Subject: Survey drone that takes off from a mat

Hello,

We fly power-line and forestry surveys with trained crews, and supply aircraft to partner firms. We need an electric fixed-wing drone that takes off and lands vertically, 120 a year. Our sites are forest tracks and yards. The crew rolls out a level mat 3 m square, and the aircraft must fit on it.

Our permit covers 14 kg at take-off. Within that we want a 2.5 kg payload besides the camera, and two hours in the air. The aircraft works outdoors from -20 to 45 °C. It must stand a 3.5 g pull-out at full mass and a touchdown at three times its weight.

It needs a stabilised camera head that looks straight down, at least 25° above the horizon and 130° to each side. The head takes two cameras we stock: a zoom block 24 mm wide, 28 mm high and 52 mm long, and a thermal core 21 mm wide, 21 mm high and 28 mm long.

Payloads come on our own tray, 70 mm wide and 90 mm deep, which hangs under the aircraft. It has four holes for M4 screws, 54 mm apart across and 275 mm apart fore and aft. Midway between the rear pair is an M8 four-pin plug to IEC 61076-2-104, for 12 V and data.

Crews travel by van. Taken apart, no piece may be larger than 1.6 m by 0.8 m with the propellers still on. Batteries must change in two minutes without tools, and the wings must come off without tools too.

We aim to pay 9,000 euros each without cameras, and no more than 30,000 euros in total for tooling. How you make it, and with whom, is up to you.

Regards,
Head of flight operations

# The design

**1. What the brief asks in newtons and watts**

At 14 kg the aircraft weighs 137 N. In a 3.5 g pull-out I take 131 N on each outer wing, 379 mm outboard of its joint. A touchdown at three times the weight puts 103 N on each of four feet. Full lift thrust is 52 N a rotor.

Hovering on four 406 mm rotors takes 357 W of ideal power each (34.3^1.5 / √(2 × 1.225 × 0.1295)). With rotors 70% and motors 85% efficient that is 2.4 kW in all.

**2. Hover on rotors, travel on a wing**

- A pure multirotor would need 4.8 kWh for two hours. At the packs' 300 Wh/kg that is 16 kg of battery, so it loses at once.
- Tilting rotors save drag, but every flight then hangs on pivots and their drives.
- I choose four fixed lift rotors and a separate pusher. The stopped rotors cost drag, but no rotor has to tilt.

The span is 2,500 mm, which leaves 250 mm of mat at each tip. Two booms at 329 mm from the centreline carry the rotors at 327 mm ahead of and 533 mm behind the fairings' front. An inverted-V tail joins the booms' ends and ties them together.

The pusher is 305 mm across. Its tip passes the rear lift discs by 14 mm; a 356 mm propeller would run into them.

**3. Lift drives and supply**

Four times 52 N is 208 N, 1.5 times the weight. In hover, at an estimated 7,400 rpm, 510 W at the shaft is 0.66 N m, against 0.7 N m rated and 1.3 N m peak. Below 6,960 rpm it would pass the rating, so the speed must be measured before release.

Two 6-cell packs in series give 45.6 V and 1,140 Wh. At peak torque the five motors draw about 180 A (4 × 1.3/0.0367 + 1.6/0.0415). The main plugs bear 150 A steadily and 300 A at peak, and serve as the main switch.

The packs are semi-solid lithium ones of 300 Wh/kg, 3.8 kg for the pair, ordered for 180 A at peak. Lithium-polymer packs of 228 Wh/kg would weigh 5.0 kg and leave only 1.3 kg for the payload.

The packs stand side by side, 130 mm wide between keels 142 mm apart. Stacked, they would be 164 mm high and stand out of the pod. They lift out by loops through a hatch with three captive thumb screws.

**4. A wing that comes off by hand**

Each outer wing has a joiner tube, ground to 17.95 mm, that slides 155 mm into an 18.03 mm bore in the centre spar. A 6 mm dowel sets the incidence, a thumb screw holds the wing on, and the servo plug mates as the joint closes.

- Joiner, 7075-T6: 49.6 N m / 291 mm³ = 170 MPa.
- Main spar, 3 mm 6061-T6 plate, where the joiner ends: 25.0 N m / 243 mm³ = 103 MPa.
- Centre spar, 7075-T6, at the keels: 85 N m / 597 mm³ = 142 MPa from the outer wings alone.

All are under half of yield (about 500 MPa for 7075-T6, 275 MPa for 6061-T6). Foam cores hold the thin skins to the aerofoil.

**5. Booms that stay straight under thrust**

A 20 × 1 mm 7075-T6 tube sees 17 N m at the fairing, or 63 MPa. It bends about 3 mm at the front rotor; a 16 mm tube of the same wall would bend about twice that. Behind each fairing the boom splits at square flanges with four M3 screws and a keyed connector. The tail slides off after four countersunk screws.

**6. Legs, tray and ground clearance**

The payload tray fixes the pitch of the two landing bows at 275 mm and the threads in them. Their undersides are 155 mm up, so a 90 mm tray clears the mat by 65 mm. The bows' own screws stand 84 mm apart, and their washers clear the tray by 2.5 mm a side.

The bows are 7075-T6 strip, 28 × 5 mm. At 103 N a foot they see 165 MPa at the socket's hole and sink about 6 mm, with the flex between their screws. If a foot also slips sideways with half that force, they see 256 MPa at their screws (103 N × 117 mm + 52 N × 157.5 mm, over 79 mm³), about half of yield. If one bow takes the whole touchdown, that doubles to 512 MPa, past yield, so the strip must be made thicker.

With undersides only 120 mm up, a hanging pusher blade would clear the mat by 7.5 mm. Only 2° of nose-up at touchdown, or 0.4° once the bows have sunk 6 mm, would bring that blade onto the mat (7.5 or 1.5 mm in 203 mm), where it can splinter near the crew. So the legs are 35 mm longer than that, which costs 55 g and some drag. They leave 43.5 mm under the camera ball and 42.5 mm under the blade. That allows 12° of nose-up, or 10° with the bows sunk (42.5 or 36.5 mm in 203 mm). If the rear bow lands alone, it sinks 12 mm and leaves 8.5° (30.5 mm in 203 mm). Whether landings in gusts stay within it is to be tested.

**7. The camera head**

The two cameras, one above the other, fit a ball 93 mm across: their farthest corner lies 42 mm from its centre, inside a radius of 44.5 mm. Two direct-drive motors turn it, each rated at 0.08 N m. About 0.2 kg that is 10 mm out of balance needs 0.02 N m, or 0.07 N m at 3.5 g. There is no slip ring, so both axes have hard stops to save the leads. Four rubber dampers carry the head.

**8. Control surfaces**

Ailerons and ruddervators hang on tape in their upper faces. At 30 m/s an aileron needs about 0.09 N m (0.2 × 551 Pa × 0.019 m² × 0.042 m). The servo is rated at 0.3 N m.

**9. Making 120 a year inside the tooling limit**

Injection moulds for skins over 800 mm long would use up the tooling money. Hand-laid carbon would be lighter, but costs hours for every skin.

- Skins: polycarbonate formed in hollow tools, 0.8 mm on wings and tail and 1.0 mm on the pod. Each must come straight off its tool, so wings and pod split near the chord plane.
- Fairings, tail sockets, motor box, ledges and gimbal shells: nylon powder printing, which takes bores from several sides without tools.
- Cross frames of the pod (but for the printed one at the pitot tube), keels and ribs: 3 mm birch plywood, laser-cut. The keels and the frames that they meet slot together and set each other's places.
- Booms, joiners, centre and tail spars: sawn from drawn tube.
- Plates and main spars: laser-cut aluminium. Hardpoints and bows are also bent.
- Collars, spigots and neck: turned. Front mounts and clamps: milled.
- Cores: routed foam. Control surfaces: routed cedar.
- Bought: motors, propellers, controllers, servos, packs, cameras, avionics, connectors and screws.

**10. Leads and hoses**

Lift controllers sit in bays under the centre wing, bonded to aluminium covers that shed their heat. Phase leads run through the fairings into the booms. Five turns of spare lead in each rear boom let its socket come out to meet the tail's plug. Low-voltage outlets of different rails differ in pitch or pin count, so their leads can't be swapped. Two hoses join the pitot tube to its sensor.

**11. Order of assembly and service**

1. Slot keels, frames, tray and hardpoints together, and bond them into the lower shell. Add the motor box and close the upper shell.
2. Pass the centre spar through, screw on the bows, and bond on the fairings.
3. Close wings and tail over spars, ribs and cores; add control surfaces and servos.
4. Fit front booms, leads and motors, then pusher, avionics and gimbal.
5. Join rear booms, tail and outer wings. Fit packs and hatches, and propellers last.

The pusher comes off from outside with four screws. Lift controllers drop out with their covers.

**12. Check against the brief**

- Mat, 3 m: met, 2.5 m.
- 14 kg with 2.5 kg payload: missed by the weight of glue, paint and the bows' thicker strip, to be weighed. The pieces add up to an estimated 11.1 kg with the camera, plus 0.4 kg of leads. That leaves 2.5 kg (14 − 11.1 − 0.4), with nothing over for these. Whatever the first aircraft weighs above 11.5 kg comes off the payload, unless the pieces are made lighter. Could you do with less payload?
- Two hours: missed with the full payload, to be tested without one. With 80% of the energy and three minutes of hover, 396 W is left for cruise. If half of it reaches the air, 14 kg at 22 m/s asks for a lift-to-drag ratio near 15 (137 N × 22 m/s / 198 W), which I doubt with the rotors in the stream. Lithium-polymer packs as light as these would hold about 270 Wh less and raise that to about 21. Without payload, at 11.5 kg, it is about 12.5 (113 N × 22 m/s / 198 W). Would you accept a shorter flight with the full payload?
- 3.5 g: to be tested. The spars hold by the sums above; the lower wing skin, with its servo opening, is the doubtful piece.
- Touchdown: bows hold on four feet, but one bow alone with a slipping foot needs thicker strip; keels and bonds to be tested. With the rear bow alone sunk, 30.5 mm remains under the pusher blade, enough for 8.5° of nose-up. Landings in gusts are to be tested, and the pusher must be stopped for every landing.
- -20 to 45 °C: to be tested. At -20 °C a free wing skin would shrink 1.5 mm more than aluminium. Even elastic adhesive can't give that much in 0.1 mm glue lines, so the skin stays stretched at about 4 MPa (2,300 MPa × 1.5/815), and its bonds are to be tested cold. The packs' capacity and peak current in the cold are open. At 45 °C the heat of lift motors and controllers in hover must be measured. Rain can enter round the gimbal's neck, which needs a spray test.
- Camera angles: met, 90° down, 30° up and 150° to each side. Both cameras fit.
- Tray and plug: met, M4 threads 54 × 275 mm apart and the M8 socket midway between the rear pair.
- Packed size: met, 1,402 × 708 mm with the tail off and the lift blades along the booms.
- Wings off without tools: met. The tail needs a key.
- Battery change in two minutes: to be tested; no tools needed.
- Price and tooling: not costed; quotes must settle both first. Formed skins, printed nylon and laser-cut frames serve both, but semi-solid packs cost more than lithium-polymer ones.

Before release the bows must be made thicker, the lift rotors' speed in hover must be measured, the packs must be shown to bear the motors' 180 A, and the legs must be tried in gusts.

design.py (build123d, millimetres) builds the pieces and their assembly, and ends with product, the parts list, where each made piece names the folder of its shop programs. Its other words: bodies: what moves as one, the first standing still; joins: how the copies of a body hold; joints: a tree, each at 0 in the pose drawn; loops: pins that close a linkage; cables: drawn only; order: each copy with the way it comes from, and how far; show: about six seconds of the product at work; yearly: how many are made in a year; spec: the ratings, loads, sizes and flows of such a product; drives: what moves each axis; tools: tool points with their payload; balances: it walks, flies, swims or balances; tolerances: datums, sizes and fits that matter, by piece. Part 1 of 4:

FILE: design.py
"""Twin-boom electric VTOL fixed-wing drone with an inverted-V tail and a camera ball.

x runs to the port wing tip, y aft from the front of the boom fairings, z up. Heights are counted from 35 mm
above the feet; STAND then lifts every piece, so that the feet stand on the floor at 0.
Of a pair of copies the first is on the port side.
"""

import functools
import math
from collections import namedtuple

from build123d import *


# ---------------------------------------------------------------- laminates and bonds
POD_WALL, SKIN_WALL = 1.0, 0.8
BOND = 0.1  # glue line between a skin and what lies in it
SEAM = 0.1  # half the glue line between two pieces that butt
SLIP = 0.1  # on the diameter of a tube in a machined seat
PRINT_GAP = 0.15  # a side, round what goes into a printed piece
PLY, PLATE, THIN_PLATE = 3, 3, 2
REAMED, FIT = 0.03, 0.05  # a joint that is taken apart in the field: its bore is over size, and its shaft under
CLEAR = {2.2: 2.5, 2.5: 2.9, 3: 3.4, 4: 4.5, 10: 10.5}  # clearance holes by screw size
PITCH = {2: 0.4, 2.5: 0.45, 3: 0.5, 4: 0.7, 6: 1}
PILOT, TAPPING_L = 1.7, 6  # the 2.2 screws for plastics
ROUT_R, MILL_R = 5, 2.7  # inside corners of routed and milled outlines

# ---------------------------------------------------------------- wing
SPAN = 2500
INCIDENCE, WING_Z = 2, 182  # the chord plane, and its height at y = 0
Flank = namedtuple("Flank", "slope knee nose")  # one side of an aerofoil: a curve from the nose to the knee, then straight
WING_FOIL = (Flank(0.18, 0.62, 0.045), Flank(0.04, 0.25, 0.022))  # upper and lower; 12% thick
TRAILING = 0.6  # half the thickness of a trailing edge
POD_X, ROOT_X, TIP_X = 316, 345, 1160  # where the pod's shells end, and the outer wing's skins begin and end
ROOT_LE, ROOT_TE, TIP_LE, TIP_TE = 25, 248, 165, 268
TIP_ROWS = [(TIP_X, TIP_LE, TIP_TE), (1180, 172, 268), (1200, 185, 269), (1220, 204, 269), (1238, 227, 269), (SPAN / 2, 252, 268)]  # x, leading, trailing edge
SKIN_FROM, ROOM = ROOT_X + 2 * SEAM, SKIN_WALL + BOND
LAP = 10  # of a skin over a printed spigot
SPAR_Y, SPAR_Z = 117, 7  # centre spar and joiners, in the wing's frame
SPAR_D, SPAR_WALL, JOINER_D, JOINER_WALL = 22, 2.1, 18, 1.5  # drawn tubes: the spar is reamed at its ends, the joiners are ground
SPAR_BLOCK_H, SPAR_BLOCK_LIP = 19, 4  # ties the joiner to the main spar
JOINER_FROM, JOINER_TO, SPAR_REAM = 190, 533, 158
WEB_AT = 0.2  # the outer wing's main spar, as a share of the chord
RIB_XS, JOINER_RIB_END = dict(joiner=527, outer=1122), 132
CORE_FROM, CORE_EDGE, CORE_FOOT, CORE_R = 358, 2, 6, 4  # foam cores: inner end, thin edge, square foot at the spar, inside corners
CORE_GROOVE, CORE_FLOOR = 5, 3  # the way of the aileron servo's lead
DOWEL_Y, DOWEL_Z, DOWEL_D, DOWEL_L, DOWEL_RING = 44, 3, 6, 24, (12, 5)
WING_PLUG_Y, WING_PLUG_Z, WING_PLUG, WING_PLUG_L = 147, 7, (12, 6), 6
GROMMET = (17, 11, 5)  # sponge in which the wing's socket floats, so that it takes no flight load
TONGUE_Y, TONGUE_Z, TONGUE_W, TONGUE_L, TONGUE_T = 176, 1, 12, 22, 4  # the latch that keeps a wing on
WING_SCREW_X, WING_SCREW_Z = 332, 17
AILERON_ROOT, AILERON_TIP = (668, 203), (1119, 235)  # the ends of the hinge line
WING_SERVO = (828, 171)  # the middle of the cover

# ---------------------------------------------------------------- pod
NOSE_Y, NOSE_Z = -366, 153
FIREWALL_Y, PUSHER_Z = 372, 160
SHELL_END_Y = FIREWALL_Y - PLATE - 0.3  # the motor box stands proud of the shells
BELLY_Z = 125
CROWN_Z = 238
BELLY_PROFILE, CROWN_PROFILE = (0.22, 0.89, 3), (0.5, 0.5, 2)  # level between two shares of the length; fullness of the ends
POD_ROWS = [  # the blended body is faired through these: x, nose, tail, share of the belly's depth, share of the crown's height
    (0, -368, 402, 1, 1), (17, -361, 388, 1, 0.99), (33, -336, 322, 1, 0.94), (49, -289, 284, 1, 0.86), (64, -228, 276, 1, 0.76),
    (76, -166, 266, 0.9, 0.63), (88, -112, 258, 0.62, 0.45), (106, -64, 251, 0.33, 0.25), (136, -32, 248, 0.12, 0.08),
    (170, -12, 248, 0, 0), (205, -1, 248, 0, 0), (242, 7, 248, 0, 0), (279, 14, 248, 0, 0), (POD_X, 20, ROOT_TE, 0, 0)]
POD_STEPS, CROWN_ROWS = 32, 7  # points along each section; rows that the hatches reach
FRONT_HATCH = [(33, -304), (75, -105), (75, 136)]  # half width, y
REAR_HATCH = [(56, 143), (54, 256), (31, 295), (18, 340)]
HATCH_GAP, HATCH_R = 0.5, 10
LEDGE_IN, LEDGE_OUT, LEDGE_T = 6, 5, 1.2  # the ledge under a hatch, and its lap under the shell
LEDGE_JOINTS = (-110, (FRONT_HATCH[-1][1] + REAR_HATCH[0][1]) / 2)  # it is printed in three lengths
SEAL_W, SEAL_T, SEAL_SQUEEZE = 4, 1.5, 0.25  # foam tape on the ledge
SEAL_BED = POD_WALL + SEAL_T * (1 - SEAL_SQUEEZE)
HATCH_RIB, HATCH_RAIL_X, HATCH_FRAME_Z = 2.5, 58, 218  # the ladder that keeps the front hatch's arch over the packs
FRONT_RIB_YS, REAR_RIB_YS, REAR_RIB_H = (-96, -34, 38, 98), (190, 240), 7
STRIP_H, NOSE_STRIP_T, WING_STRIP_T, NOSE_STRIP_END = 16, 2, 7, -138  # strips that both shells lap over at their seam
GLUE_BEAD = 1.2  # room ahead of a strip in the leading edge
FRAME_YS = dict(pitot=-353, nose=-305, gimbal=-218, battery=-122, front_web=60, stop=102.5, rear_web=165, tail=328)  # front faces
ROOT_RIB_X, ROOT_RIB_END = 71, 234  # inner face and rear end of the two ribs that run through the pod as keels
KEEL_X = ROOT_RIB_X + PLY / 2
KEEL_HOLES = [(-100, 176, 24), (-60, 188, 34), (-8, 175, 58), (41, 175, 24), (83, 183, 26), (147, 178, 24), (124, 150, 22)]  # y, z, d
TENON, TENON_ZS, HALVING_Z = 18, dict(battery=172, front_web=180, stop=156), 174  # where frames and webs slot into the keels
STOP_TOP, STOP_POST = 196, 30  # the stop frame is open over the packs' sockets
WEB_END = POD_X - LAP - 0.5
BLOCK = (12, 18, 8)  # tapped block for a hatch screw, mortised into a frame
BUSH_D, BUSH_L, BUSH_THREAD = 10, 12, 3  # a short thread keeps the waisted screw, which is the hatch's handle
HATCH_SCREW_THREAD = 6
SWITCH_Y, SWITCH_L = 262, 16  # the arming switch, in the rear hatch
LATCHES = {name: FRAME_YS[name] + PLY / 2 + side * (BLOCK[1] - PLY) / 2 for name, side in dict(gimbal=1, battery=1, stop=1, rear_web=-1, tail=-1).items()}
LATCH_YS = list(LATCHES.values())
FRONT_LATCH_YS, REAR_LATCH_YS = LATCH_YS[:3], LATCH_YS[3:]
BOX_END, BOX_HOLLOW, BOX_OPENING = 8, [(163, 27, 34), (161, 19, 26)], 30  # motor box: solid end; z and half axes of its hollow; room for screw heads
BOX_NOTCH_Y, BOX_NOTCH_Z = REAR_HATCH[-1][1] + LEDGE_OUT + 1, 175  # its top is cut away to level shoulders, clear of the hatch ledge
FIREWALL_SCREWS, INSERT_D, INSERT_L = (10, 47.5), 4, 6  # their heads pass the pusher's bell
BAY_X, BAY_SIZE, BAY_SCREWS = 249, (90, 72), (80, 62)  # the lift controllers' bays under the centre wing
COVER_T, COVER_GAP = 1, 0.4
VENT_Y, VENT = 286, (22, 50)
VENT_COVER = [(18, 248), (15, 322)]  # half width, y
VENT_SCREWS = [(s * x, y) for x, y in ((13, 253), (10, 317)) for s in (1, -1)]
VENT_COVER_Z, VENT_FRAME_Z = BELLY_Z + BOND, 133
PITOT_D, PITOT_TIP_Y = 4, -436
PITOT_L, PITOT_HEAD, NIPPLE_L = 138, (8, 6), 6  # its two nipples lie under the front hatch
SLEEVE_D, SLEEVE_TIP_D, SLEEVE_ZS = 10, 6, (-18, 1, 13)  # its inner end, shoulder and tip, ahead of the nose

# ---------------------------------------------------------------- landing bows
BOW_YS, BOW_W, BOW_T, BOW_R = (-62, 213), 28, 5, 30  # the knees have the least radius that the alloy bears at this thickness
BOW_FLAT, BOW_FOOT_X, BOW_KNEE_Z, BOW_FOOT_Z = 60, 159, 21, -35  # on the middle of the strip; the feet keep the pusher's blade off the mat
BOW_FOOT_R = 5
BOW_EDGE = 0.4  # chamfer all round both faces of the strip
BOW_SCREWS, WASHER_T = (84, 14), 0.8
HARDPOINT, HARDPOINT_Z = (2 * ROOT_RIB_X, 34, 5), BELLY_Z + POD_WALL + BOND  # a cradle from keel to keel
HARDPOINT_H, HARDPOINT_R, KEEL_SCREWS, KEEL_SCREW_Z, KEEL_WASHER_T = 36, 12, 22, 29, 0.5  # its ears
HARDPOINT_WINDOWS = (30, 14)  # pitch and diameter
PAYLOAD_SCREWS = 54  # two spare M4 in each bow; the hardpoint is closed over them, and keeps a long screw from the packs and the board
PAYLOAD_SOCKET_D, PAYLOAD_SOCKET_HEAD, PAYLOAD_THREAD = 10, (13, 4), (8, 7)  # in the rear bow; it takes the M8 x 1 plug of IEC 61076-2-104

# ---------------------------------------------------------------- inside the pod
PACK, PACK_R, PACK_Y = (65, 200, 82), 8, 2  # the largest size of a pack
PACK_LOOP = (15, 48, 14)  # width of its lifting loop, and the length and height that are clear under it
TRAY_Z, TRAY_W, TRAY_TENON_X = HARDPOINT_Z + HARDPOINT[2], 106, 36
BEARER_W, BEARER_Y = 14, 85
KERB_Y = PACK_Y - PACK[1] / 2 - 2 - BEARER_W / 2  # a second bearer, on the tray, stops the packs in front and is too low to jam them
STRAP_YS, STRAP_W, STRAP_T = (-34, 55), 20, 1  # the straps are bonded under the tray, and open on top
DECK_Z, DECK_W, DECK_TENON, DECK_LUGS = 137, 64, 36, (82, 8)  # the payload deck in the nose
GNSS_Y, RADIO_Y = -189, -143
AIRSPEED_AT, STABILISER_AT = (-18, 192), (18, 192)  # x and z, on the front of the battery frame
GNSS, AIRSPEED, RADIO, STABILISER = (44, 44, 13), (24, 16, 10), (56, 34, 16), (30, 30, 8)
AERIAL, DATA_AERIAL_AT, RC_AERIAL_AT = (56, 12, 2), (180, 188), (202, 185)  # x and z on each front web; y and z on the port keel
NOSE_WAY = (56, 176, 18)  # x, z and diameter of the leads' holes in the battery frame
BOARD, BOARD_T, BOARD_R = (88, 80), 1.6, 3
BATTERY_PADS, PUSHER_OUTPUT = [(7, -34), (-7, -34)], (38, 29)  # on the board: plus and minus; an XT60 socket
LIFT_OUTPUTS = [(38.5, -30), (23, -30), (-23, -30), (-38.5, -30)]  # XT60 sockets
RAIL_OUTPUTS = [(-18, 33), (0, 33), (11, 33), (20, 33), (29, 33)]  # JST sockets: 5 V (PH 6), 8 V (VH 2), 12 V for radio and gimbal (XH 2) and payload (PH 2)
POSTS, LOW_POST, HIGH_POST = (64, 22), 8, 35
MAIN_PLUG, MAIN_PLUG_AT, MAIN_PINS = (27, 20, 14), (PACK[0] / 2 + SEAM, 103, 206), 13  # QS8; where the two halves meet; the pitch of their contacts
BOARD_Z = TRAY_Z + LOW_POST
SHELF_Z = BOARD_Z + BOARD_T + HIGH_POST
AUTOPILOT, RECEIVER, RECEIVER_X = (39, 54, 17), (14, 14, 7), 30
LIFT_ESC, LIFT_ESC_PITCH, PUSHER_ESC = (64, 20, 11), 44, (32, 62, 18)

# ---------------------------------------------------------------- booms
BOOM_X, BOOM_Z, BOOM_D, BOOM_WALL = 329, 162, 20, 1
FRONT_ROTOR_Y, REAR_ROTOR_Y = -327, 533
FAIRING_D, FAIRING_L = 25, 260
LEAD_SLOT, LEAD_SLOT_YS, MOTOR_SLOT_Y = (9, 26), (78, 148), 520  # where leads enter and leave the booms
COLLAR_Y, COLLAR_D, COLLAR_L, COLLAR_BAND, COLLAR_BAND_D = 304, 24, 44, 10, 28
FLANGE, FLANGE_T, FLANGE_R, FLANGE_SCREWS = 32, 4, 4, 24
BOOM_JOINT_Y = 298  # the rear boom pilots in the front collar
Coupler = namedtuple("Coupler", "bore flange nose play")  # a round connector: diameters of its seat, flange and nose, and its play a side
BOOM_PLUG_L, PLUG_FLANGE, PLUG_GAP, PLUG_KEY = 16, 1.5, 0.5, 3  # the collars close first, and leave a gap between the connectors
BOOM_PLUG_Y = BOOM_JOINT_Y - PLUG_FLANGE
BOOM_SOCKET_Y = BOOM_PLUG_Y - PLUG_GAP
PIN_D, PIN_L, PIN_HOLE = 2.5, 6, 2.55  # pins that set and clock each boom in its fairing, collars and clamps
FAIRING_PIN_Y, COLLAR_PIN = 254, 39
BOOM_END_Y, TAIL_JOINT_Y, TAIL_END_Y = 823, 872, 1004
END_SPIGOT, SET_SCREW_L = 25, 4
TAIL_SPIGOT_D, TAIL_SPIGOT_BORE, TAIL_SPIGOT, TAIL_SPIGOT_ROOT = 15, 9, 40, 28  # its lengths in the boom's end and in the tail socket
TAIL_SCREW_YS, SUNK_HEAD, COUNTERSINK = (864, 852), 6.72, 7.3  # ISO 10642 M3
BOOM_COUPLER, TAIL_COUPLER = Coupler(BOOM_D - 2 * BOOM_WALL, 19.6, 13, 0.25), Coupler(TAIL_SPIGOT_BORE, 12, 6, 0.05)
TAIL_PLUG_Y = TAIL_JOINT_Y - TAIL_SPIGOT - PLUG_FLANGE
COIL_Y, COIL_R, COIL_PITCH, COIL_TURNS = 590, 7, 36, 5  # the spare length of the tail servo's lead, in the rear boom
SEAT_Z = 13  # top of mounts and clamps, above the boom's axis
CUP_D, CUP_BORE, CUP_BOTTOM, CAP_T = 48, 38, -5.5, 1.5
CAP_SCREWS, CAP_TAP = 43, 6
SOCKET_FROM, SOCKET_STOP, SOCKET_TO = 25, 27, 50  # the front mount's socket, behind the rotor's axis
SOCKET_SCREW_Y, SOCKET_LEAD_D = 40, 10
RING_D, SLIT, EAR_W, EAR_Z, EAR_SCREW_Z, CLAMP_T = 25, 2.5, 10, -20, -16, 8
CLAMP_PITCH, CLAMP_W, CLAMP_SHELF, CLAMP_SCREWS = 64, 41, 5, 34
CLAMP_YS = [REAR_ROTOR_Y + s * CLAMP_PITCH / 2 for s in (-1, 1)]
SHAFT_HOLE_D, LEAD_HOLE_D, LEAD_HOLE_Y = 8, 7, 15  # under a lift motor's base
Boom = namedtuple("Boom", "front rear slots keyed holes")  # y of its ends, lead slots and keyed end; (y, d) of the holes in its top
FRONT_BOOM = Boom(FRONT_ROTOR_Y + SOCKET_STOP, BOOM_SOCKET_Y - PLUG_FLANGE, LEAD_SLOT_YS, BOOM_SOCKET_Y - PLUG_FLANGE,
                  [(FRONT_ROTOR_Y + SOCKET_SCREW_Y, 3.1), (FAIRING_PIN_Y, PIN_HOLE), (COLLAR_Y - COLLAR_PIN, PIN_HOLE)])
REAR_BOOM = Boom(BOOM_JOINT_Y, BOOM_END_Y, [MOTOR_SLOT_Y], BOOM_JOINT_Y, [(y, PIN_HOLE) for y in (COLLAR_Y + COLLAR_PIN, *CLAMP_YS)])

# ---------------------------------------------------------------- motors and propellers
Outrunner = namedtuple("Outrunner", "d stator_d stack height shaft bearing circle thread slots window_r window_d")
LIFT = Outrunner(50, 44, 12, 23, 5, 11, 25, 3, 24, LEAD_HOLE_Y, LEAD_HOLE_D)  # base: four M3 on a 25 circle
PUSHER = Outrunner(42, 35, 22, 38, 6, 13, 30, 4, 12, 13.5, 9)  # base: four M4 on a 30 circle
MOTOR_BASE, STACK_Z, BEARING_W = 5, 6.5, 5
PROP_SCREWS, PROP_PILOT = 12, 4  # propeller seat: two M3 at 12, pilot 4
Blade = namedtuple("Blade", "d pitch hub_d hub_t rows")  # rows: share of the radius, chord
LIFT_PROP = Blade(406, 137, 24, 6, [(0.04, 14), (0.12, 18), (0.24, 33), (0.36, 40), (0.52, 37), (0.7, 29), (0.87, 19), (1, 8)])  # 16 x 5.4 inch
PUSHER_PROP = Blade(305, 254, 22, 12, [(0.05, 12), (0.14, 16), (0.28, 25), (0.42, 29), (0.58, 27), (0.74, 21), (0.89, 13), (1, 5)])  # 12 x 10 inch
BLADE_FOIL = (Flank(0.1, 0.62, 0.03), Flank(0.01, 0.25, 0.01))
CONE_D, CONE_TIP, CONE_RIM, CONE_L = 16, 2, 5, 21
CONE_THREAD, CONE_FLATS = 8, 10

# ---------------------------------------------------------------- tail
TAIL_ANGLE, TAIL_PANEL, APEX_R = 30, 323, 30
TAIL_LE, TAIL_TE, TAIL_HINGE_Y = 890, 1000, 972
TAIL_FOIL = (Flank(0.075, 0.3, 0.032),) * 2  # symmetric, 12% thick
PANEL_FROM, PANEL_TO = 26, 310  # the skins, measured from the boom
TAIL_SPAR_Y, TAIL_SPAR_D, TAIL_SPAR_WALL, TAIL_SPAR_FROM, TAIL_SPAR_TO = 908, 8, 0.5, 8, 320
TAIL_SERVO = (114, 940)  # the middle of the cover
TAIL_LAP, TAIL_RIM = 8, 0.09  # of the skins over a spigot; half the glue line between them
TAIL_NOSE, TAIL_RIB, TAIL_RIB_PITCH = 6, (5, 30), 98  # a strip inside the leading edge, with three ribs round the spar

# ---------------------------------------------------------------- control surfaces
FLAP_GAP, FLAP_END_GAP, FLAP_BEVEL = 0.8, 0.8, 33  # the tape bends over twice the gap
TAPE_W, TAPE_T = 16, 0.075
SERVO_COVER, SERVO_COVER_T, SERVO_COVER_SCREWS, BLISTER = (50, 47), 1.2, (43, 40), 3.5
SERVO = (27, 24, 8)
SERVO_Y, SERVO_Z, SERVO_LUG_X, SERVO_LUG_PITCH, SERVO_LUG_T = -6, 2.8, 17, 14, 1.2  # shaft and lugs, from the middle of the cover
ARM_X, ARM_L, ARM_T = -17, 11, 2
ROD_D, ROD_FROM, ROD_THREAD = 2, 8.5, 10  # pushrods: diameter, distance of each end from its pin, length of its thread
CLEVIS, CLEVIS_FORK, LINK_PIN_D = (4.4, 14, 4), 7, 2
CLIP, LOCK_NUT = (1.5, 4, 0.4), (4, 1.6)  # DIN 6799: groove, outside, thickness; ISO 4032 M2: flats, height
AILERON_ROD, TAIL_ROD = 56, 43
HORN_H = ARM_L - SERVO_Z

# ---------------------------------------------------------------- gimbal
BALL_Y, BALL_Z, BALL_R, BALL_WALL = -271, 55, 46.5, 2
PAN_Y, TILT_POSE = -261, 10
TILT_UP, TILT_DOWN, TILT_OVER = 30, 90, 3  # the controller's range, and how far the ball's grooves run on past it
DRUM_X, ARM_GAP, YOKE_T = 30, 0.8, 3
CHEEK_X = DRUM_X + ARM_GAP + YOKE_T
CHEEK_D = 68  # the rim of each cheek ends in a land, not a feather edge
FACE_Y, BALL_SPLIT_Y, FACE_T = -32, -21, 3
WINDOW_T, LENS_WINDOW, HEAT_WINDOW = 1.5, (-14, 53), (15, 26)  # height of the camera, diameter; the lens looks through a half disc under the middle
ZOOM_CAMERA, HEAT_CAMERA = (24, 52, 28), (21, 28, 21)
FACE_SCREWS, CHEEK_SCREW_R, PIVOT_SCREW_R = (44, 42), 20, 9
HUB_Z, HUB_L, NECK_D, NECK_HOLE = 56, 16, 34, 40
GIMBAL_MOTOR_D, GIMBAL_MOTOR_L, GIMBAL_MOTOR_BORE, GIMBAL_SCREW_R = 28, 14, 5, 5.5
HUB_POCKET_D = 16.5  # one pocket under the yoke's hub for the heads of all three screws
DAMPERS, DAMPER_D, DAMPER_L, NECK_SCREW_R = 50, 8, 8, 14
GIMBAL_PLATE_Z = DECK_Z + PLATE + DAMPER_L
CAMERAS = ((LENS_WINDOW, ZOOM_CAMERA), (HEAT_WINDOW, HEAT_CAMERA))
PAN_OFFSET = PAN_Y - BALL_Y
CUP_X = DRUM_X + ARM_GAP - GIMBAL_MOTOR_L  # the tilt motor's rotor meets the ball here
PIVOT_BEARING, PIVOT_JOURNAL_D, PIVOT_SEAT_D = (10, 19, 5), 9.98, 19.03  # 6800, with retaining compound on its journal and in its reamed seat
PIVOT_D, PIVOT_BORE, PIVOT_FLANGE_D, PIVOT_FLANGE_T, CHEEK_SEAT, CHEEK_BOSS = 12, 6, 24, 1.5, 1.5, 2
PIVOT_REACH, PIVOT_FLOAT = CHEEK_BOSS + YOKE_T + ARM_GAP, 0.4  # from the flange to the bearing, and its room along the journal
NECK_BOTTOM, NECK_TOP = 1 - GIMBAL_MOTOR_L, GIMBAL_PLATE_Z - BALL_Z - HUB_Z - GIMBAL_MOTOR_L
NECK_BORES, NECK_TAP = (30, 22), 6
NECK_LEAD, YOKE_LEAD, MOTOR_LEAD_D = 7.5, 10, 4.5  # holes for the gimbal motors' leads
PAN_TAB_W, PAN_TAB_Z, PAN_LUG_W = 6, NECK_BOTTOM - 4, 8  # pan stop, so that the leads can't wind up: a tab aft on the neck's rim, a lug ahead on the hub
TILT_PEG_D, TILT_PEG_R, TILT_PEG_REACH = 4, 25, 2  # tilt stop: a peg on each cheek cap reaches into a groove in the ball's side

UP = (Align.CENTER, Align.CENTER, Align.MIN)
DOWN = (Align.CENTER, Align.CENTER, Align.MAX)


# ================================================================ frames of reference
def sin(degrees):
    return math.sin(math.radians(degrees))


def cos(degrees):
    return math.cos(math.radians(degrees))


def at(origin, z=(0, 0, 1), x=None):
    return Plane(origin, x_dir=x, z_dir=z).location


def aft(y, x=BOOM_X, z=BOOM_Z, way=1):
    return at((x, y, z), (0, way, 0), (1, 0, 0))


def both(place, flip="x"):
    """The places of a piece and of its twin on the other side, port first. flip: the axis along which the piece is symmetric."""
    plane = Plane(place)
    origin, x, z = (Vector(-v.X, v.Y, v.Z) for v in (plane.origin, plane.x_dir, plane.z_dir))
    twin = at(origin, -z if flip == "z" else z, -x if flip == "x" else x)
    return [place, twin] if origin.X < 0 else [twin, place]


def grid(width, length):
    return [(a * width / 2, b * length / 2) for b in (-1, 1) for a in (1, -1)]


def ring(radius, count, start=0):
    return [(radius * cos(start + 360 * k / count), radius * sin(start + 360 * k / count)) for k in range(count)]


def leading(x):
    return ROOT_LE + (TIP_LE - ROOT_LE) * (x - ROOT_X) / (TIP_X - ROOT_X)


def trailing(x):
    return ROOT_TE + (TIP_TE - ROOT_TE) * max(x - ROOT_X, 0) / (TIP_X - ROOT_X)


def flank_plane(flank, side, x, y, edge):
    """The flat part of a panel's upper (1) or lower (-1) face, from x, y. edge gives the trailing edge at any x."""
    normal = Vector(-side * flank.slope * (edge(x + 1) - edge(x)), side * flank.slope, 1)
    return Plane((x, y, side * (TRAILING + flank.slope * (edge(x) - y))), z_dir=normal)


Control = namedtuple("Control", "hinge servo link link_end horn length")


def control(foil, edge, root, tip, cover, rod):
    """Frames of a control surface on its panel: the hinge line in the upper face, the servo's cover, the link's ends and the horn at the lower."""
    start, end = (flank_plane(foil[0], 1, *point, edge) for point in (root, tip))
    way = (end.origin - start.origin).normalized()
    lower = flank_plane(foil[1], -1, *cover, edge)
    servo = Plane(lower.origin, x_dir=way, z_dir=lower.z_dir - way * lower.z_dir.dot(way))
    foot = servo.from_local_coords((ARM_X, SERVO_Y + rod, 0))
    horn = foot - servo.z_dir * (lower.to_local_coords(foot).Z + SEAM)
    pin = servo.from_local_coords((ARM_X, SERVO_Y, -HORN_H))
    link = at(pin, way.cross(horn - servo.z_dir * HORN_H - pin), way)
    return Control(at(start.origin, start.z_dir, way), servo.location, link, link * Pos(0, rod) * Rot(180, 0, 0), at(horn, servo.z_dir, way), (end.origin - start.origin).length)


WING = at((0, 0, WING_Z), (0, sin(INCIDENCE), cos(INCIDENCE)), (1, 0, 0))
TAIL = at((-BOOM_X, 0, BOOM_Z), (-sin(TAIL_ANGLE), 0, cos(TAIL_ANGLE)), (cos(TAIL_ANGLE), 0, sin(TAIL_ANGLE)))  # the starboard panel
AILERON = control(WING_FOIL, trailing, AILERON_ROOT, AILERON_TIP, WING_SERVO, AILERON_ROD)
RUDDERVATOR = control(TAIL_FOIL, lambda x: TAIL_TE, (PANEL_FROM, TAIL_HINGE_Y), (PANEL_TO, TAIL_HINGE_Y), TAIL_SERVO, TAIL_ROD)
BAY = WING * at(flank_plane(WING_FOIL[1], -1, BAY_X, SPAR_Y, trailing).origin, (0, -WING_FOIL[1].slope, 1), (1, 0, 0)) * Pos(0, 0, BOND)
SPAR_AT = (WING * Pos(0, SPAR_Y, SPAR_Z)).position
STAND = Pos(0, 0, -BOW_FOOT_Z)  # lifts each piece with the aircraft, onto its feet
BALL = Pos(0, BALL_Y, BALL_Z)
DRUM = BALL * Rot(TILT_POSE, 0, 0)


# ================================================================ aerofoils and the blended body
def ordinate(flank, s):
    """Height of a flank over the chord line at the share s of the chord, in chords."""
    t = min(math.sqrt(s / flank.knee), 1)
    poles = (0, flank.nose, flank.slope * (1 - flank.knee / 3), flank.slope * (1 - flank.knee))
    return flank.slope * (1 - s) if s > flank.knee else sum(math.comb(3, k) * t**k * (1 - t) ** (3 - k) * p for k, p in enumerate(poles))


def foil_face(x, nose, tail, foil=WING_FOIL, inset=0, least=0.5):
    """An aerofoil in the plane at x. With an inset it is the room inside a skin, cut off where it is `least` thick."""
    chord = tail - nose
    end = 1 - (least + 2 * (inset - TRAILING)) / (foil[0].slope + foil[1].slope) / chord if inset else 1
    with BuildSketch(Plane.YZ.offset(x)) as section:
        with BuildLine():
            ends = []
            for side, flank in zip((1, -1), foil):
                line = [(nose + s * chord, side * (TRAILING + flank.slope * chord * (1 - s) - inset)) for s in (flank.knee / 3, flank.knee, end)]
                Bezier((nose + inset, 0), (nose + inset, side * max(flank.nose * chord - 1.2 * inset, flank.nose * chord / 3)), *line[:2])
                Line(*line[1:])
                ends.append(line[2])
            Line(*ends)
        make_face()
    return section.sketch.faces()[0]


def wing_face(x, inset=0, least=0.5):
    return foil_face(x, leading(x), trailing(x), WING_FOIL, inset, least)


def tail_face(x, inset=0, least=0.5):
    return foil_face(x, TAIL_LE, TAIL_TE, TAIL_FOIL, inset, least)


def ease(t):
    t = min(max(t, 0), 1)
    return t * t * (3 - 2 * t)


def seam_z(y):
    """Height of the seam between the pod's shells: the wing's chord line, drooping to the nose and to the pusher."""
    def chord(at_y):
        return WING_Z - at_y * sin(INCIDENCE) / cos(INCIDENCE)
    return chord(y) + (NOSE_Z - chord(NOSE_Y)) * ease(y / NOSE_Y) + (PUSHER_Z - chord(FIREWALL_Y)) * ease((y - ROOT_TE) / (FIREWALL_Y - ROOT_TE))


def fullness(s, front, rear, power):
    return math.sqrt(max(1 - max((front - s) / front, (s - rear) / (1 - rear), 0) ** power, 0))


@functools.cache
def pod_row(u):
    """The faired row at u, which counts rows from the centre line, negative to starboard."""
    rows = [(-POD_ROWS[1][0], *POD_ROWS[1][1:]), *POD_ROWS, tuple(2 * a - b for a, b in zip(POD_ROWS[-1], POD_ROWS[-2]))]
    k = min(int(abs(u)), len(POD_ROWS) - 2)
    t = abs(u) - k
    weights = ((1 - t) ** 3, 3 * t**3 - 6 * t * t + 4, -3 * t**3 + 3 * t * t + 3 * t + 1, t**3)
    x, *rest = (sum(w * v for w, v in zip(weights, column)) / 6 for column in zip(*rows[k:k + 4]))
    return math.copysign(x, u), *rest


def pod_point(u, turn, side):
    """A point of the upper (1) or lower (-1) skin; turn runs from 0 at the nose to 180 at the tail."""
    x, nose, tail, belly, crown = pod_row(u)
    s = (1 - cos(turn)) / 2
    y = nose + s * (tail - nose)
    share, level, flank, profile = (crown, CROWN_Z, WING_FOIL[0], CROWN_PROFILE) if side > 0 else (belly, BELLY_Z, WING_FOIL[1], BELLY_PROFILE)
    wing = side * (1 - share) ** 2 * ((tail - nose) * ordinate(flank, s) + TRAILING * fullness(s, 0.2, 0.97, 2))
    return Vector(x, y + wing * sin(INCIDENCE), seam_z(y) + share * (level - seam_z(y)) * fullness(s, *profile) + wing)


@functools.cache
def pod_points(u, side, depth):
    """A section from nose to tail, `depth` under the skin, that ends at the seam."""
    points, step = [], 0.01
    for k in range(POD_STEPS, -1, -1):
        turn = 180 * k / POD_STEPS
        near = min(max(turn, step), 180 - step)
        across = pod_point(u + step, near, side) - pod_point(u - step, near, side)
        along = pod_point(u, near + step, side) - pod_point(u, near - step, side)
        outer = pod_point(u, turn, side)
        x, y, z = outer - across.cross(along).normalized() * side * depth
        if k > POD_STEPS / 2 and points:
            y = min(y, points[-1].Y - (pod_point(u, turn + 180 / POD_STEPS, side).Y - outer.Y) / 2)
        rise = SEAM if k in (0, POD_STEPS) else max(side * (z - seam_z(y)), SEAM)
        points.append(Vector(outer.X if abs(u) == len(POD_ROWS) - 1 else x, y, seam_z(y) + side * rise))
    return points[::-1]


@functools.cache
def pod_between(first, second, rows=len(POD_ROWS)):
    """The solid between two of the pod's surfaces, each given as (side, depth), as wide as so many rows."""
    wires = []
    for k in range(2 - 2 * rows, 2 * rows - 1):
        a, b = pod_points(k / 2, *first), pod_points(k / 2, *second)
        curves = [Edge.make_spline(points, parameters=list(range(POD_STEPS + 1))) for points in (a, b)]
        wires.append(Wire([curves[0], Edge.make_line(a[-1], b[-1]), curves[1], Edge.make_line(b[0], a[0])]))
    return Solid.make_loft(wires)


def pod_shell(side):
    return pod_between((side, 0), (side, POD_WALL))


def pod_room(gap=BOND):
    return pod_between((1, POD_WALL + gap), (-1, POD_WALL + gap))


def pod_section(plane):
    """The room in the pod where a plane cuts it, laid flat."""
    return plane.to_local_coords((pod_room() & plane * Face.make_rect(2000, 2000)).face())


def across_pod(y):
    return Plane.XZ.offset(-y)


def crown_z(y):
    _, nose, tail, _, _ = pod_row(0)
    return pod_point(0, math.degrees(math.acos(1 - 2 * (y - nose) / (tail - nose))), 1).Z


def latch_z(y):
    """Top of a hatch screw's bush, just clear of the crown."""
    return round(max(crown_z(y - 8), crown_z(y + 8)) + 0.6, 1)


def outline(halves, radius, shrink=0):
    """A plan that is symmetric about x = 0, from its half widths, with round corners."""
    with BuildSketch() as plan:
        Polygon(*halves, *[(-x, y) for x, y in halves[::-1]], align=None)
        fillet(plan.vertices(), radius)
        if shrink:
            offset(amount=-shrink)
    return plan.sketch


def mirrored(part):
    with BuildPart() as twin:
        mirror(part, about=Plane.YZ)
    return twin.part


def tube(d, wall, length):
    with BuildPart() as part:
        with BuildSketch():
            Circle(d / 2)
            Circle(d / 2 - wall, mode=Mode.SUBTRACT)
        extrude(amount=length)
    return part.part


def turned(*profile):
    """A round piece along z from its (radius, z) corners."""
    with BuildPart() as part:
        with BuildSketch(Plane.XZ):
            Polygon(*profile, align=None)
        revolve(axis=Axis.Z)
    return part.part


# ================================================================ pod
@functools.cache
def open_ended_shell(side):
    with BuildPart() as shell:
        add(pod_shell(side))
        with Locations((0, SHELL_END_Y, 0)):
            Box(200, 100, 300, align=(Align.CENTER, Align.MIN, Align.MIN), mode=Mode.SUBTRACT)
        with Locations(at((0, NOSE_Y, NOSE_Z), (0, 1, 0))):
            Cylinder(SLEEVE_D / 2 + SEAM, 16, mode=Mode.SUBTRACT)
    return shell.part


def belly_openings():
    with BuildSketch() as openings:
        with Locations(*[(place.position.X, place.position.Y) for place in both(BAY)]):
            RectangleRounded(*BAY_SIZE, ROUT_R)
        add(outline(VENT_COVER, ROUT_R))
        with Locations((0, PAN_Y)):
            Circle(NECK_HOLE / 2)
    return openings.sketch


def bow_screws():
    return [(x, bow_y + y) for bow_y in BOW_YS for x, y in grid(*BOW_SCREWS)]


def payload_screws():
    return [(x, bow_y) for bow_y in BOW_YS for x, _ in ring(PAYLOAD_SCREWS / 2, 2)]


def make_lower_shell():
    with BuildPart() as shell:
        add(open_ended_shell(-1))
        with BuildSketch():
            add(belly_openings())
            with Locations(*bow_screws(), *payload_screws()):
                Circle(CLEAR[4] / 2)
            with Locations((0, BOW_YS[1])):
                Circle(CLEAR[PAYLOAD_SOCKET_D] / 2)
        extrude(amount=CROWN_Z, mode=Mode.SUBTRACT)
    return shell.part


def make_upper_shell():
    with BuildPart() as shell:
        add(open_ended_shell(1))
        for halves in (FRONT_HATCH, REAR_HATCH):
            extrude(outline(halves, HATCH_R), amount=2 * CROWN_Z, dir=(0, 0, 1), mode=Mode.SUBTRACT)
    return shell.part


def hatch(halves, holes):
    with BuildPart() as lid:
        add(pod_shell(1))
        extrude(outline(halves, HATCH_R, HATCH_GAP), amount=2 * CROWN_Z, dir=(0, 0, 1), mode=Mode.INTERSECT)
        with Locations(*[(0, y, BELLY_Z) for y in holes]):
            Cylinder(BUSH_D / 2 + SEAM, CROWN_Z, align=UP, mode=Mode.SUBTRACT)
    return lid.part


def make_front_hatch():
    return hatch(FRONT_HATCH, FRONT_LATCH_YS)


def make_hatch_frame():
    """Bonded under the front hatch."""
    with BuildPart() as ladder:
        with BuildSketch(Plane.XY.offset(HATCH_FRAME_Z)):
            with Locations(*[(0, y) for y in FRONT_RIB_YS]):
                Rectangle(2 * HATCH_RAIL_X + HATCH_RIB, HATCH_RIB)
            with Locations(*[(s * HATCH_RAIL_X, FRONT_RIB_YS[0]) for s in (1, -1)]):
                Rectangle(HATCH_RIB, FRONT_RIB_YS[-1] - FRONT_RIB_YS[0], align=(Align.CENTER, Align.MIN))
        extrude(amount=CROWN_Z - HATCH_FRAME_Z)
        add(pod_room(), mode=Mode.INTERSECT)
    return ladder.part


def under_crown(plans, top, bottom):
    """A layer between two depths under the upper skin, cut to the plans."""
    with BuildPart() as layer:
        with BuildSketch():
            add(plans)
        extrude(amount=2 * CROWN_Z, dir=(0, 0, 1))
        add(pod_between((1, top), (1, bottom), CROWN_ROWS), mode=Mode.INTERSECT)
    return layer.part


def make_rear_hatch():
    with BuildSketch() as ribs:
        with Locations(*[(0, y) for y in REAR_RIB_YS]):
            Rectangle(2 * (REAR_HATCH[1][0] - LEDGE_IN - 1), HATCH_RIB)
    with BuildPart() as lid:
        add(hatch(REAR_HATCH, [*REAR_LATCH_YS, SWITCH_Y]))
        add(under_crown(ribs.sketch, POD_WALL / 2, REAR_RIB_H))
    return lid.part


def hatch_band(halves, inward, outward):
    """A band along the edge of a hatchway."""
    with BuildSketch() as band:
        add(outline(halves, HATCH_R, -outward))
        add(outline(halves, HATCH_R, inward), mode=Mode.SUBTRACT)
    return band.sketch


def ledge(front, rear):
    """A length of the rim that is bonded under the upper shell round both hatchways, and rebated for the seals."""
    hatchways = (FRONT_HATCH, REAR_HATCH)
    with BuildSketch() as plan:
        add([hatch_band(halves, LEDGE_IN, LEDGE_OUT) for halves in hatchways])
        with Locations((0, (front + rear) / 2)):
            Rectangle(POD_X, rear - front - SEAM, mode=Mode.INTERSECT)
    with BuildPart() as rim:
        add(under_crown(plan.sketch, POD_WALL + BOND, SEAL_BED + LEDGE_T))
        add(under_crown([outline(halves, HATCH_R) for halves in hatchways], SEAL_BED - SEAL_T, SEAL_BED), mode=Mode.SUBTRACT)
    return rim.part


def make_front_ledge():
    return ledge(NOSE_Y, LEDGE_JOINTS[0])


def make_middle_ledge():
    return ledge(*LEDGE_JOINTS)


def make_rear_ledge():
    return ledge(LEDGE_JOINTS[1], FIREWALL_Y)


def make_hatch_seal(halves):
    return under_crown(hatch_band(halves, LEDGE_IN - 0.5, SEAL_W + 0.5 - LEDGE_IN), SEAL_BED - SEAL_T, SEAL_BED)


def behind_seam(depth):
    """The plan of what lies more than `depth` inside the shells' front seam."""
    last = 2 * len(POD_ROWS) - 2
    rim = [tuple(pod_points(k / 2, 1, POD_WALL + BOND + depth)[0])[:2] for k in range(-last, last + 1)]
    with BuildSketch() as plan:
        with BuildLine():
            Spline(rim)
            Polyline(rim[-1], (POD_X, SPAR_Y), (-POD_X, SPAR_Y), rim[0])
        make_face()
    return plan.sketch


def seam_band(thickness, height):
    """What lies along the shells' front seam, up to `thickness` inside them."""
    with BuildPart() as band:
        with BuildSketch(Plane.YZ):
            with BuildLine():
                upper = Spline([(y, seam_z(y) + height / 2) for y in range(NOSE_Y - 10, FRAME_YS["front_web"], 20)])
                lower = Spline([(y, seam_z(y) - height / 2) for y in range(NOSE_Y - 10, FRAME_YS["front_web"], 20)])
                for end in (0, 1):
                    Line(upper @ end, lower @ end)
            make_face()
        extrude(amount=WEB_END, both=True)
        extrude(behind_seam(thickness), amount=CROWN_Z, dir=(0, 0, 1), mode=Mode.SUBTRACT)
    return band.part


def make_nose_seam_strip():
    """Its two arms meet in a bridge on the back of the pitot frame."""
    front = FRAME_YS["pitot"] + PLY + SEAM
    with BuildPart() as part:
        add(seam_band(NOSE_STRIP_T, STRIP_H))
        with Locations(aft(front, 0, NOSE_Z)):
            Box(DECK_W, STRIP_H - 2, 2 * NOSE_STRIP_T)
            Cylinder(SLEEVE_D / 2 + PRINT_GAP, 2 * NOSE_STRIP_T, mode=Mode.SUBTRACT)
        with Locations((0, front, 0)):
            Box(POD_X, NOSE_STRIP_END - front, CROWN_Z, align=(Align.CENTER, Align.MIN, Align.MIN), mode=Mode.INTERSECT)
        add(pod_room(BOND + PRINT_GAP), mode=Mode.INTERSECT)
    return part.part


@functools.cache
def make_port_seam_strip():
    with BuildPart() as part:
        add(seam_band(WING_STRIP_T, STRIP_H))
        extrude(behind_seam(GLUE_BEAD), amount=CROWN_Z, dir=(0, 0, 1), mode=Mode.INTERSECT)
        with Locations((0, FRAME_YS["battery"] + PLY + 1, 0)):
            Box(POD_X, POD_X, CROWN_Z, align=Align.MIN, mode=Mode.INTERSECT)
        add(pod_room(BOND + PRINT_GAP), mode=Mode.INTERSECT)
    return part.part


def make_starboard_seam_strip():
    return mirrored(make_port_seam_strip())


def make_hatch_bush():
    with BuildPart() as bush:
        Cylinder(BUSH_D / 2, BUSH_L, align=DOWN)
        chamfer(bush.edges().filter_by(GeomType.CIRCLE), 0.5)
        Hole(4 / 2)
        with Locations((0, 0, -BUSH_THREAD)):
            Cylinder(CLEAR[4] / 2, BUSH_L, align=DOWN, mode=Mode.SUBTRACT)
    return bush.part


def make_latch_block():
    with BuildPart() as block:
        Box(*BLOCK, align=DOWN)
        Hole(4 / 2)
    return block.part


@functools.cache
def ledge_room():
    return under_crown([hatch_band(halves, LEDGE_IN + 1.5, LEDGE_OUT + 2.5) for halves in (FRONT_HATCH, REAR_HATCH)], 0, SEAL_BED + LEDGE_T + BOND)


def frame_section(plane):
    """The room in the pod where a plane cuts it, less the notches for the hatch ledges; across the pod these end in level shoulders."""
    with BuildSketch() as section:
        add(pod_section(plane))
        if notches := ledge_room() & plane * Face.make_rect(2000, 2000):
            add([plane.to_local_coords(notch) for notch in notches.faces()], mode=Mode.SUBTRACT)
            lowest = notches.vertices().sort_by(Axis.Z)[0]
            if plane.z_dir.Y:
                with Locations(*[(s * (abs(lowest.X) - 0.5 + LEDGE_OUT), lowest.Z - 1) for s in (1, -1)]):
                    Rectangle(2 * LEDGE_OUT, CROWN_Z, align=(Align.CENTER, Align.MIN), mode=Mode.SUBTRACT)
    return section.sketch


def frame(name, windows, holes=(), between=None, mortises=(), tenons=()):
    """A plywood frame cut to the pod's section at its narrower face. windows: (width, sill, top); holes: (x, z, d); between: limits in x;
    mortises: (x, z, width, height) of what goes into them; tenons: the x of each keel that it enters."""
    y = FRAME_YS[name]
    section = frame_section(across_pod(y + PLY * (y > SPAR_Y - 20)))
    latch = [(0, latch_z(LATCHES[name]) - BUSH_L - BLOCK[2] / 2, BLOCK[0], BLOCK[2])] if name in LATCHES else []
    with BuildPart() as part:
        with BuildSketch():
            add(section)
            if between:
                with Locations((between[0], 0)):
                    Rectangle(between[1] - between[0], 2 * CROWN_Z, align=Align.MIN, mode=Mode.INTERSECT)
            if FRAME_YS["pitot"] < y < NOSE_STRIP_END:  # notches for the seam strip
                with Locations(*[(s * section.bounding_box().max.X, seam_z(y)) for s in (1, -1)]):
                    Rectangle(2 * NOSE_STRIP_T + 3, STRIP_H + 8, mode=Mode.SUBTRACT)
            for x in tenons:
                with Locations((x, TENON_ZS[name])):
                    Rectangle(PLY + 2 * SEAM, TENON)
            for width, sill, top in windows:
                with Locations((0, (sill + top) / 2)):
                    RectangleRounded(width, top - sill, 4, mode=Mode.SUBTRACT)
            for x, z, d in holes:
                with Locations((x, z)):
                    Circle(d / 2, mode=Mode.SUBTRACT)
            for x, z, width, height in [*mortises, *latch]:
                with Locations((x, z)):
                    Rectangle(width + 2 * SEAM, height + 2 * SEAM, mode=Mode.SUBTRACT)
        extrude(amount=PLY, dir=(0, 0, 1))
    return part.part


def tray_mortises():
    return [(s * TRAY_TENON_X, TRAY_Z + THIN_PLATE / 2, TENON, THIN_PLATE) for s in (1, -1)]


def make_pitot_frame():
    """Printed, so that its rim follows the taper of the nose."""
    with BuildPart() as part:
        with BuildSketch(Plane(aft(FRAME_YS["pitot"], 0, NOSE_Z))):
            Circle(DECK_W / 2)
            Circle(SLEEVE_D / 2 + PRINT_GAP, mode=Mode.SUBTRACT)
        extrude(amount=PLY)
        add(pod_room(BOND + PRINT_GAP), mode=Mode.INTERSECT)
    return part.part


def make_nose_frame():
    return frame("nose", [(48, DECK_Z, 176)])


def make_gimbal_frame():
    return frame("gimbal", [(DECK_W + 10, DECK_Z, 196)])


def make_battery_frame():
    mortises = [*tray_mortises(), (0, DECK_Z + PLATE / 2, DECK_TENON, PLATE), *[(s * KEEL_X, TENON_ZS["battery"], PLY, TENON) for s in (1, -1)]]
    return frame("battery", [(DECK_W + 10, 148, 170)], [(s * NOSE_WAY[0], *NOSE_WAY[1:]) for s in (1, -1)], mortises=mortises)


def make_front_web():
    return frame("front_web", [], [(95, 185, 30), (135, 186, 20), (225, 186, 12), (270, 185, 12)], (ROOT_RIB_X + PLY + SEAM, WEB_END), tenons=[KEEL_X])


def make_stop_frame():
    with BuildPart() as part:
        add(frame("stop", [(112, 141, 184)], between=(SEAM - ROOT_RIB_X, ROOT_RIB_X - SEAM), mortises=tray_mortises(), tenons=[KEEL_X, -KEEL_X]))
        with Locations(*[(s * (STOP_POST + ROOT_RIB_X) / 2, STOP_TOP) for s in (1, -1)]):
            Box(ROOT_RIB_X, CROWN_Z, 4 * PLY, align=(Align.CENTER, Align.MIN, Align.CENTER), mode=Mode.SUBTRACT)
    return part.part


def make_rear_web():
    halvings = [(s * KEEL_X, HALVING_Z / 2, PLY, HALVING_Z) for s in (1, -1)]
    return frame("rear_web", [(112, 136, 198)], [(s * x, z, d) for x, z, d in ((96, 177, 24), (135, 180, 14)) for s in (1, -1)], (-WEB_END, WEB_END), halvings)


def make_tail_frame():
    return frame("tail", [(38, 140, 180)])


def make_root_rib():
    """A keel from the battery frame to the rear bow, which leads the packs' weight and the landing loads to the centre spar."""
    front = FRAME_YS["battery"] + PLY + SEAM
    with BuildPart() as rib:
        with BuildSketch():
            add(frame_section(Plane.YZ.offset(ROOT_RIB_X + PLY)))
            with Locations((front, 0)):
                Rectangle(ROOT_RIB_END - front, 2 * CROWN_Z, align=Align.MIN, mode=Mode.INTERSECT)
            with Locations((front, TENON_ZS["battery"])):
                Rectangle(2 * PLY, TENON)
            with Locations(*[(FRAME_YS[name] + PLY / 2, TENON_ZS[name]) for name in ("front_web", "stop")]):
                Rectangle(PLY + 2 * SEAM, TENON + 2 * SEAM, mode=Mode.SUBTRACT)
            with Locations((FRAME_YS["rear_web"] + PLY / 2, HALVING_Z)):
                Rectangle(PLY + 2 * SEAM, CROWN_Z, align=(Align.CENTER, Align.MIN), mode=Mode.SUBTRACT)
            with Locations(*[(y + s * KEEL_SCREWS / 2, HARDPOINT_Z + KEEL_SCREW_Z) for y in BOW_YS for s in (1, -1)]):
                Circle(CLEAR[3] / 2, mode=Mode.SUBTRACT)
            for y, z, d in [(SPAR_AT.Y, SPAR_AT.Z, SPAR_D + 2 * SEAM), *KEEL_HOLES]:
                with Locations((y, z)):
                    Circle(d / 2, mode=Mode.SUBTRACT)
        extrude(amount=PLY, dir=(0, 0, 1))
    return rib.part

def make_centre_spar():
    length, bore = 2 * ROOT_X - 1, (JOINER_D + REAMED) / 2
    with BuildPart() as spar:
        add(tube(SPAR_D, SPAR_WALL, length))
        with Locations(at((0, 0, 0)), at((0, 0, length), (0, 0, -1))):
            Cylinder(bore, SPAR_REAM, align=UP, mode=Mode.SUBTRACT)
            Cone(bore + 0.5, bore, 0.5, align=UP, mode=Mode.SUBTRACT)
    return spar.part


def make_motor_box():
    """A sleeve that is bonded into both shells and butts on the tail frame; the firewall is screwed to its end."""
    front, rear = FRAME_YS["tail"] + PLY + SEAM, FIREWALL_Y - PLATE
    with BuildPart() as box:
        with Locations((0, front, 0)):
            Box(POD_X, rear - front, CROWN_Z, align=(Align.CENTER, Align.MIN, Align.MIN))
        add(pod_room(), mode=Mode.INTERSECT)
        for y, (z, half_width, half_height) in zip((front, rear - BOX_END), BOX_HOLLOW):
            with BuildSketch(across_pod(y)):
                with Locations((0, z)):
                    Ellipse(half_width, half_height)
        loft(ruled=True, mode=Mode.SUBTRACT)
        with BuildSketch(Plane(aft(rear, 0, PUSHER_Z, -1))):
            RectangleRounded(BOX_OPENING, BOX_OPENING, 4.4)
            SlotCenterToCenter(2 * PUSHER.window_r, PUSHER.window_d, rotation=90)
            with Locations(*grid(*FIREWALL_SCREWS)):
                Circle(INSERT_D / 2)
        extrude(amount=2 * BOX_END, mode=Mode.SUBTRACT)
        with Locations((0, BOX_NOTCH_Y, BOX_NOTCH_Z)):
            Box(POD_X, rear - front, CROWN_Z, align=(Align.CENTER, Align.MAX, Align.MIN), mode=Mode.SUBTRACT)
    return box.part


def make_firewall():
    with BuildPart() as wall:
        with BuildSketch():
            add(pod_section(across_pod(SHELL_END_Y - 2)))
            with Locations((0, PUSHER_Z)):
                Circle(PUSHER.bearing / 2, mode=Mode.SUBTRACT)
                with Locations(*ring(PUSHER.circle / 2, 4, 45)):
                    Circle(CLEAR[PUSHER.thread] / 2, mode=Mode.SUBTRACT)
                with Locations(*ring(PUSHER.window_r, 4)):  # the phase leads, and cooling air
                    Circle(PUSHER.window_d / 2, mode=Mode.SUBTRACT)
                with Locations(*grid(*FIREWALL_SCREWS)):
                    Circle(CLEAR[3] / 2, mode=Mode.SUBTRACT)
        extrude(amount=PLATE)
    return wall.part


def hardpoint_line():
    """The middle of a hardpoint's strip, from ear to ear, as (x, z)."""
    x, z = (HARDPOINT[0] - HARDPOINT[2]) / 2, HARDPOINT[2] / 2
    return [(-x, HARDPOINT_H), (-x, z), (x, z), (x, HARDPOINT_H)]


def keel_screws():
    """The tapped holes in a hardpoint's ears; z points outward."""
    return [at((s * ROOT_RIB_X, y, KEEL_SCREW_Z), (s, 0, 0)) for s in (1, -1) for y in (-KEEL_SCREWS / 2, KEEL_SCREWS / 2)]


def make_hardpoint():
    _, width, thickness = HARDPOINT
    with BuildPart() as plate:
        with BuildLine(Plane.XZ) as middle:
            FilletPolyline(*hardpoint_line(), radius=HARDPOINT_R + thickness / 2)
        with BuildSketch(Plane.XY.offset(HARDPOINT_H)):
            with Locations((hardpoint_line()[0][0], 0)):
                Rectangle(thickness, width)
        sweep(path=middle.wire())
        Hole(PAYLOAD_SOCKET_D / 2 + SLIP / 2)
        with Locations(*ring(HARDPOINT_WINDOWS[0] / 2, 2)):
            Hole(HARDPOINT_WINDOWS[1] / 2)
        with Locations(*grid(*BOW_SCREWS)):
            Hole(4 / 2)
        with Locations(*grid(*POSTS)):
            Hole(3 / 2)
        with Locations(*keel_screws()):
            Cylinder(3 / 2, thickness, align=DOWN, mode=Mode.SUBTRACT)
    return plate.part


def bow_line():
    """The middle of a bow's strip, from foot to foot, as (x, z)."""
    half = [(BOW_FLAT, BELLY_Z - BOW_T / 2), (BOW_FOOT_X, BOW_KNEE_Z), (BOW_FOOT_X, BOW_FOOT_Z)]
    return [(-x, z) for x, z in half[::-1]] + half


def make_landing_bow():
    with BuildPart() as bow:
        with BuildLine(Plane.XZ) as middle:
            FilletPolyline(*bow_line(), radius=BOW_R + BOW_T / 2)
        with BuildSketch(Plane.XY.offset(BOW_FOOT_Z)):
            with Locations((-BOW_FOOT_X, 0)):
                Rectangle(BOW_T, BOW_W)
        sweep(path=middle.wire())
        fillet(bow.edges().group_by(Axis.Z)[0].filter_by(Axis.X), BOW_FOOT_R)
        chamfer(bow.edges().filter_by(Axis.X).group_by(SortBy.LENGTH)[-1], BOW_EDGE)  # it runs on along the legs and round the feet
        Hole(CLEAR[PAYLOAD_SOCKET_D] / 2)
        with Locations(*grid(*BOW_SCREWS)):
            Hole(CLEAR[4] / 2)
        with Locations(*ring(PAYLOAD_SCREWS / 2, 2)):
            Hole(4 / 2)
    return bow.part


def make_bay_rail():
    """One of two ledges in a controller's bay; z = 0 is the cover's outer face."""
    with BuildPart() as rail:
        with BuildSketch(Plane.XY.offset(COVER_T)):
            with Locations((0, -BAY_SIZE[1] / 2 - 1)):
                Rectangle(BAY_SIZE[0] + 8, 8)
            with Locations(*grid(BAY_SCREWS[0] + 4, BAY_SCREWS[1] + 4)[:2]):
                RectangleRounded(14, 14, 2)
        extrude(amount=6)
        with Locations(*grid(*BAY_SCREWS)[:2]):
            Hole(PILOT / 2)
    return rail.part


def make_bay_cover():
    with BuildPart() as cover:
        with BuildSketch():
            RectangleRounded(BAY_SIZE[0] - 2 * COVER_GAP, BAY_SIZE[1] - 2 * COVER_GAP, ROUT_R - COVER_GAP)
            with Locations(*grid(*BAY_SCREWS)):
                Circle(CLEAR[2.2] / 2, mode=Mode.SUBTRACT)
        extrude(amount=COVER_T)
    return cover.part


def make_vent_frame():
    front_x, front_y = VENT_COVER[0]
    with BuildPart() as part:
        with BuildSketch(Plane.XY.offset(VENT_COVER_Z + COVER_T)):
            add(outline([(front_x + 6, front_y - 5), (front_x + 3, VENT_Y)], ROUT_R))  # a flange on the flat of the belly
            add(outline(VENT_COVER, ROUT_R, COVER_GAP))
        extrude(amount=VENT_FRAME_Z - VENT_COVER_Z - COVER_T)
        with Locations((0, VENT_Y, BELLY_Z)):
            Box(*VENT, 30, mode=Mode.SUBTRACT)
        with Locations(*[(x, y, BELLY_Z) for x, y in VENT_SCREWS]):
            Cylinder(PILOT / 2, 30, mode=Mode.SUBTRACT)
    return part.part


def make_vent_cover():
    with BuildPart() as cover:
        with BuildSketch():
            add(outline(VENT_COVER, ROUT_R, COVER_GAP))
            with Locations((0, VENT_Y)):
                RectangleRounded(*VENT, 1, mode=Mode.SUBTRACT)
            with Locations(*VENT_SCREWS):
                Circle(CLEAR[2.2] / 2, mode=Mode.SUBTRACT)
        extrude(amount=COVER_T)
    return cover.part


def make_battery_tray():
    """Tenoned into the battery frame and the stop frame."""
    front, rear = FRAME_YS["battery"] + PLY + SEAM, FRAME_YS["stop"] - SEAM
    with BuildPart() as tray:
        with BuildSketch():
            with Locations((0, (front + rear) / 2 - PACK_Y)):
                RectangleRounded(TRAY_W, rear - front, 4)
                with GridLocations(2 * TRAY_TENON_X, 0, 2, 1):
                    Rectangle(TENON, rear - front + 2 * PLY)
            with GridLocations(56, 62, 2, 3):
                RectangleRounded(34, 40, 8, mode=Mode.SUBTRACT)
        extrude(amount=THIN_PLATE)
    return tray.part


def make_tray_bearer():
    with BuildPart() as bearer:
        with BuildSketch():
            RectangleRounded(TRAY_W, BEARER_W, 3)
        extrude(amount=HARDPOINT[2])
    return bearer.part


def make_payload_deck():
    """Its shoulders and lugs set the three frames that carry it."""
    front, rear = FRAME_YS["nose"] + PLY + SEAM, FRAME_YS["battery"] - SEAM
    with BuildPart() as deck:
        with BuildSketch():
            add(outline([(DECK_W / 2 - 4, front), (DECK_W / 2 - 1, front + 11), (DECK_W / 2, rear)], 3))
            with Locations((0, (front + rear) / 2)):
                Rectangle(DECK_TENON, rear - front + 2 * PLY)
            with Locations((0, FRAME_YS["gimbal"] - SEAM)):
                RectangleRounded(*DECK_LUGS, 1, align=(Align.CENTER, Align.MAX))
            with Locations((0, PAN_Y)):
                Circle(NECK_HOLE / 2, mode=Mode.SUBTRACT)
            with Locations((0, GNSS_Y), (0, RADIO_Y)):
                Circle(12, mode=Mode.SUBTRACT)
        extrude(amount=PLATE)
        with Locations(*[(x, PAN_Y + y) for x, y in grid(DAMPERS, DAMPERS)]):
            Hole(3 / 2)
    return deck.part


def make_avionics_shelf():
    with BuildPart() as shelf:
        with BuildSketch() as plan:
            Rectangle(AUTOPILOT[0] + 4, AUTOPILOT[1] + 4)
            Rectangle(POSTS[0] + 12, POSTS[1] + 10)
            fillet(plan.vertices(), 3)
            with Locations(*grid(*POSTS)):
                Circle(CLEAR[3] / 2, mode=Mode.SUBTRACT)
        extrude(amount=THIN_PLATE)
    return shelf.part


def make_power_board():
    with BuildPart() as board:
        with BuildSketch():
            RectangleRounded(*BOARD, BOARD_R)
            with Locations(*grid(*POSTS)):
                Circle(3.2 / 2, mode=Mode.SUBTRACT)
            with Locations(*BATTERY_PADS):
                Circle(4.4 / 2, mode=Mode.SUBTRACT)
        extrude(amount=BOARD_T)
    return board.part


def make_pitot_sleeve():
    """z points forward, from the tip of the nose."""
    bore, r = PITOT_D / 2 + SLIP / 2, SLEEVE_D / 2
    rear, shoulder, tip = SLEEVE_ZS
    return turned((bore, rear), (r - 0.5, rear), (r, rear + 0.5), (r, shoulder), (SLEEVE_TIP_D / 2, tip), (bore, tip))
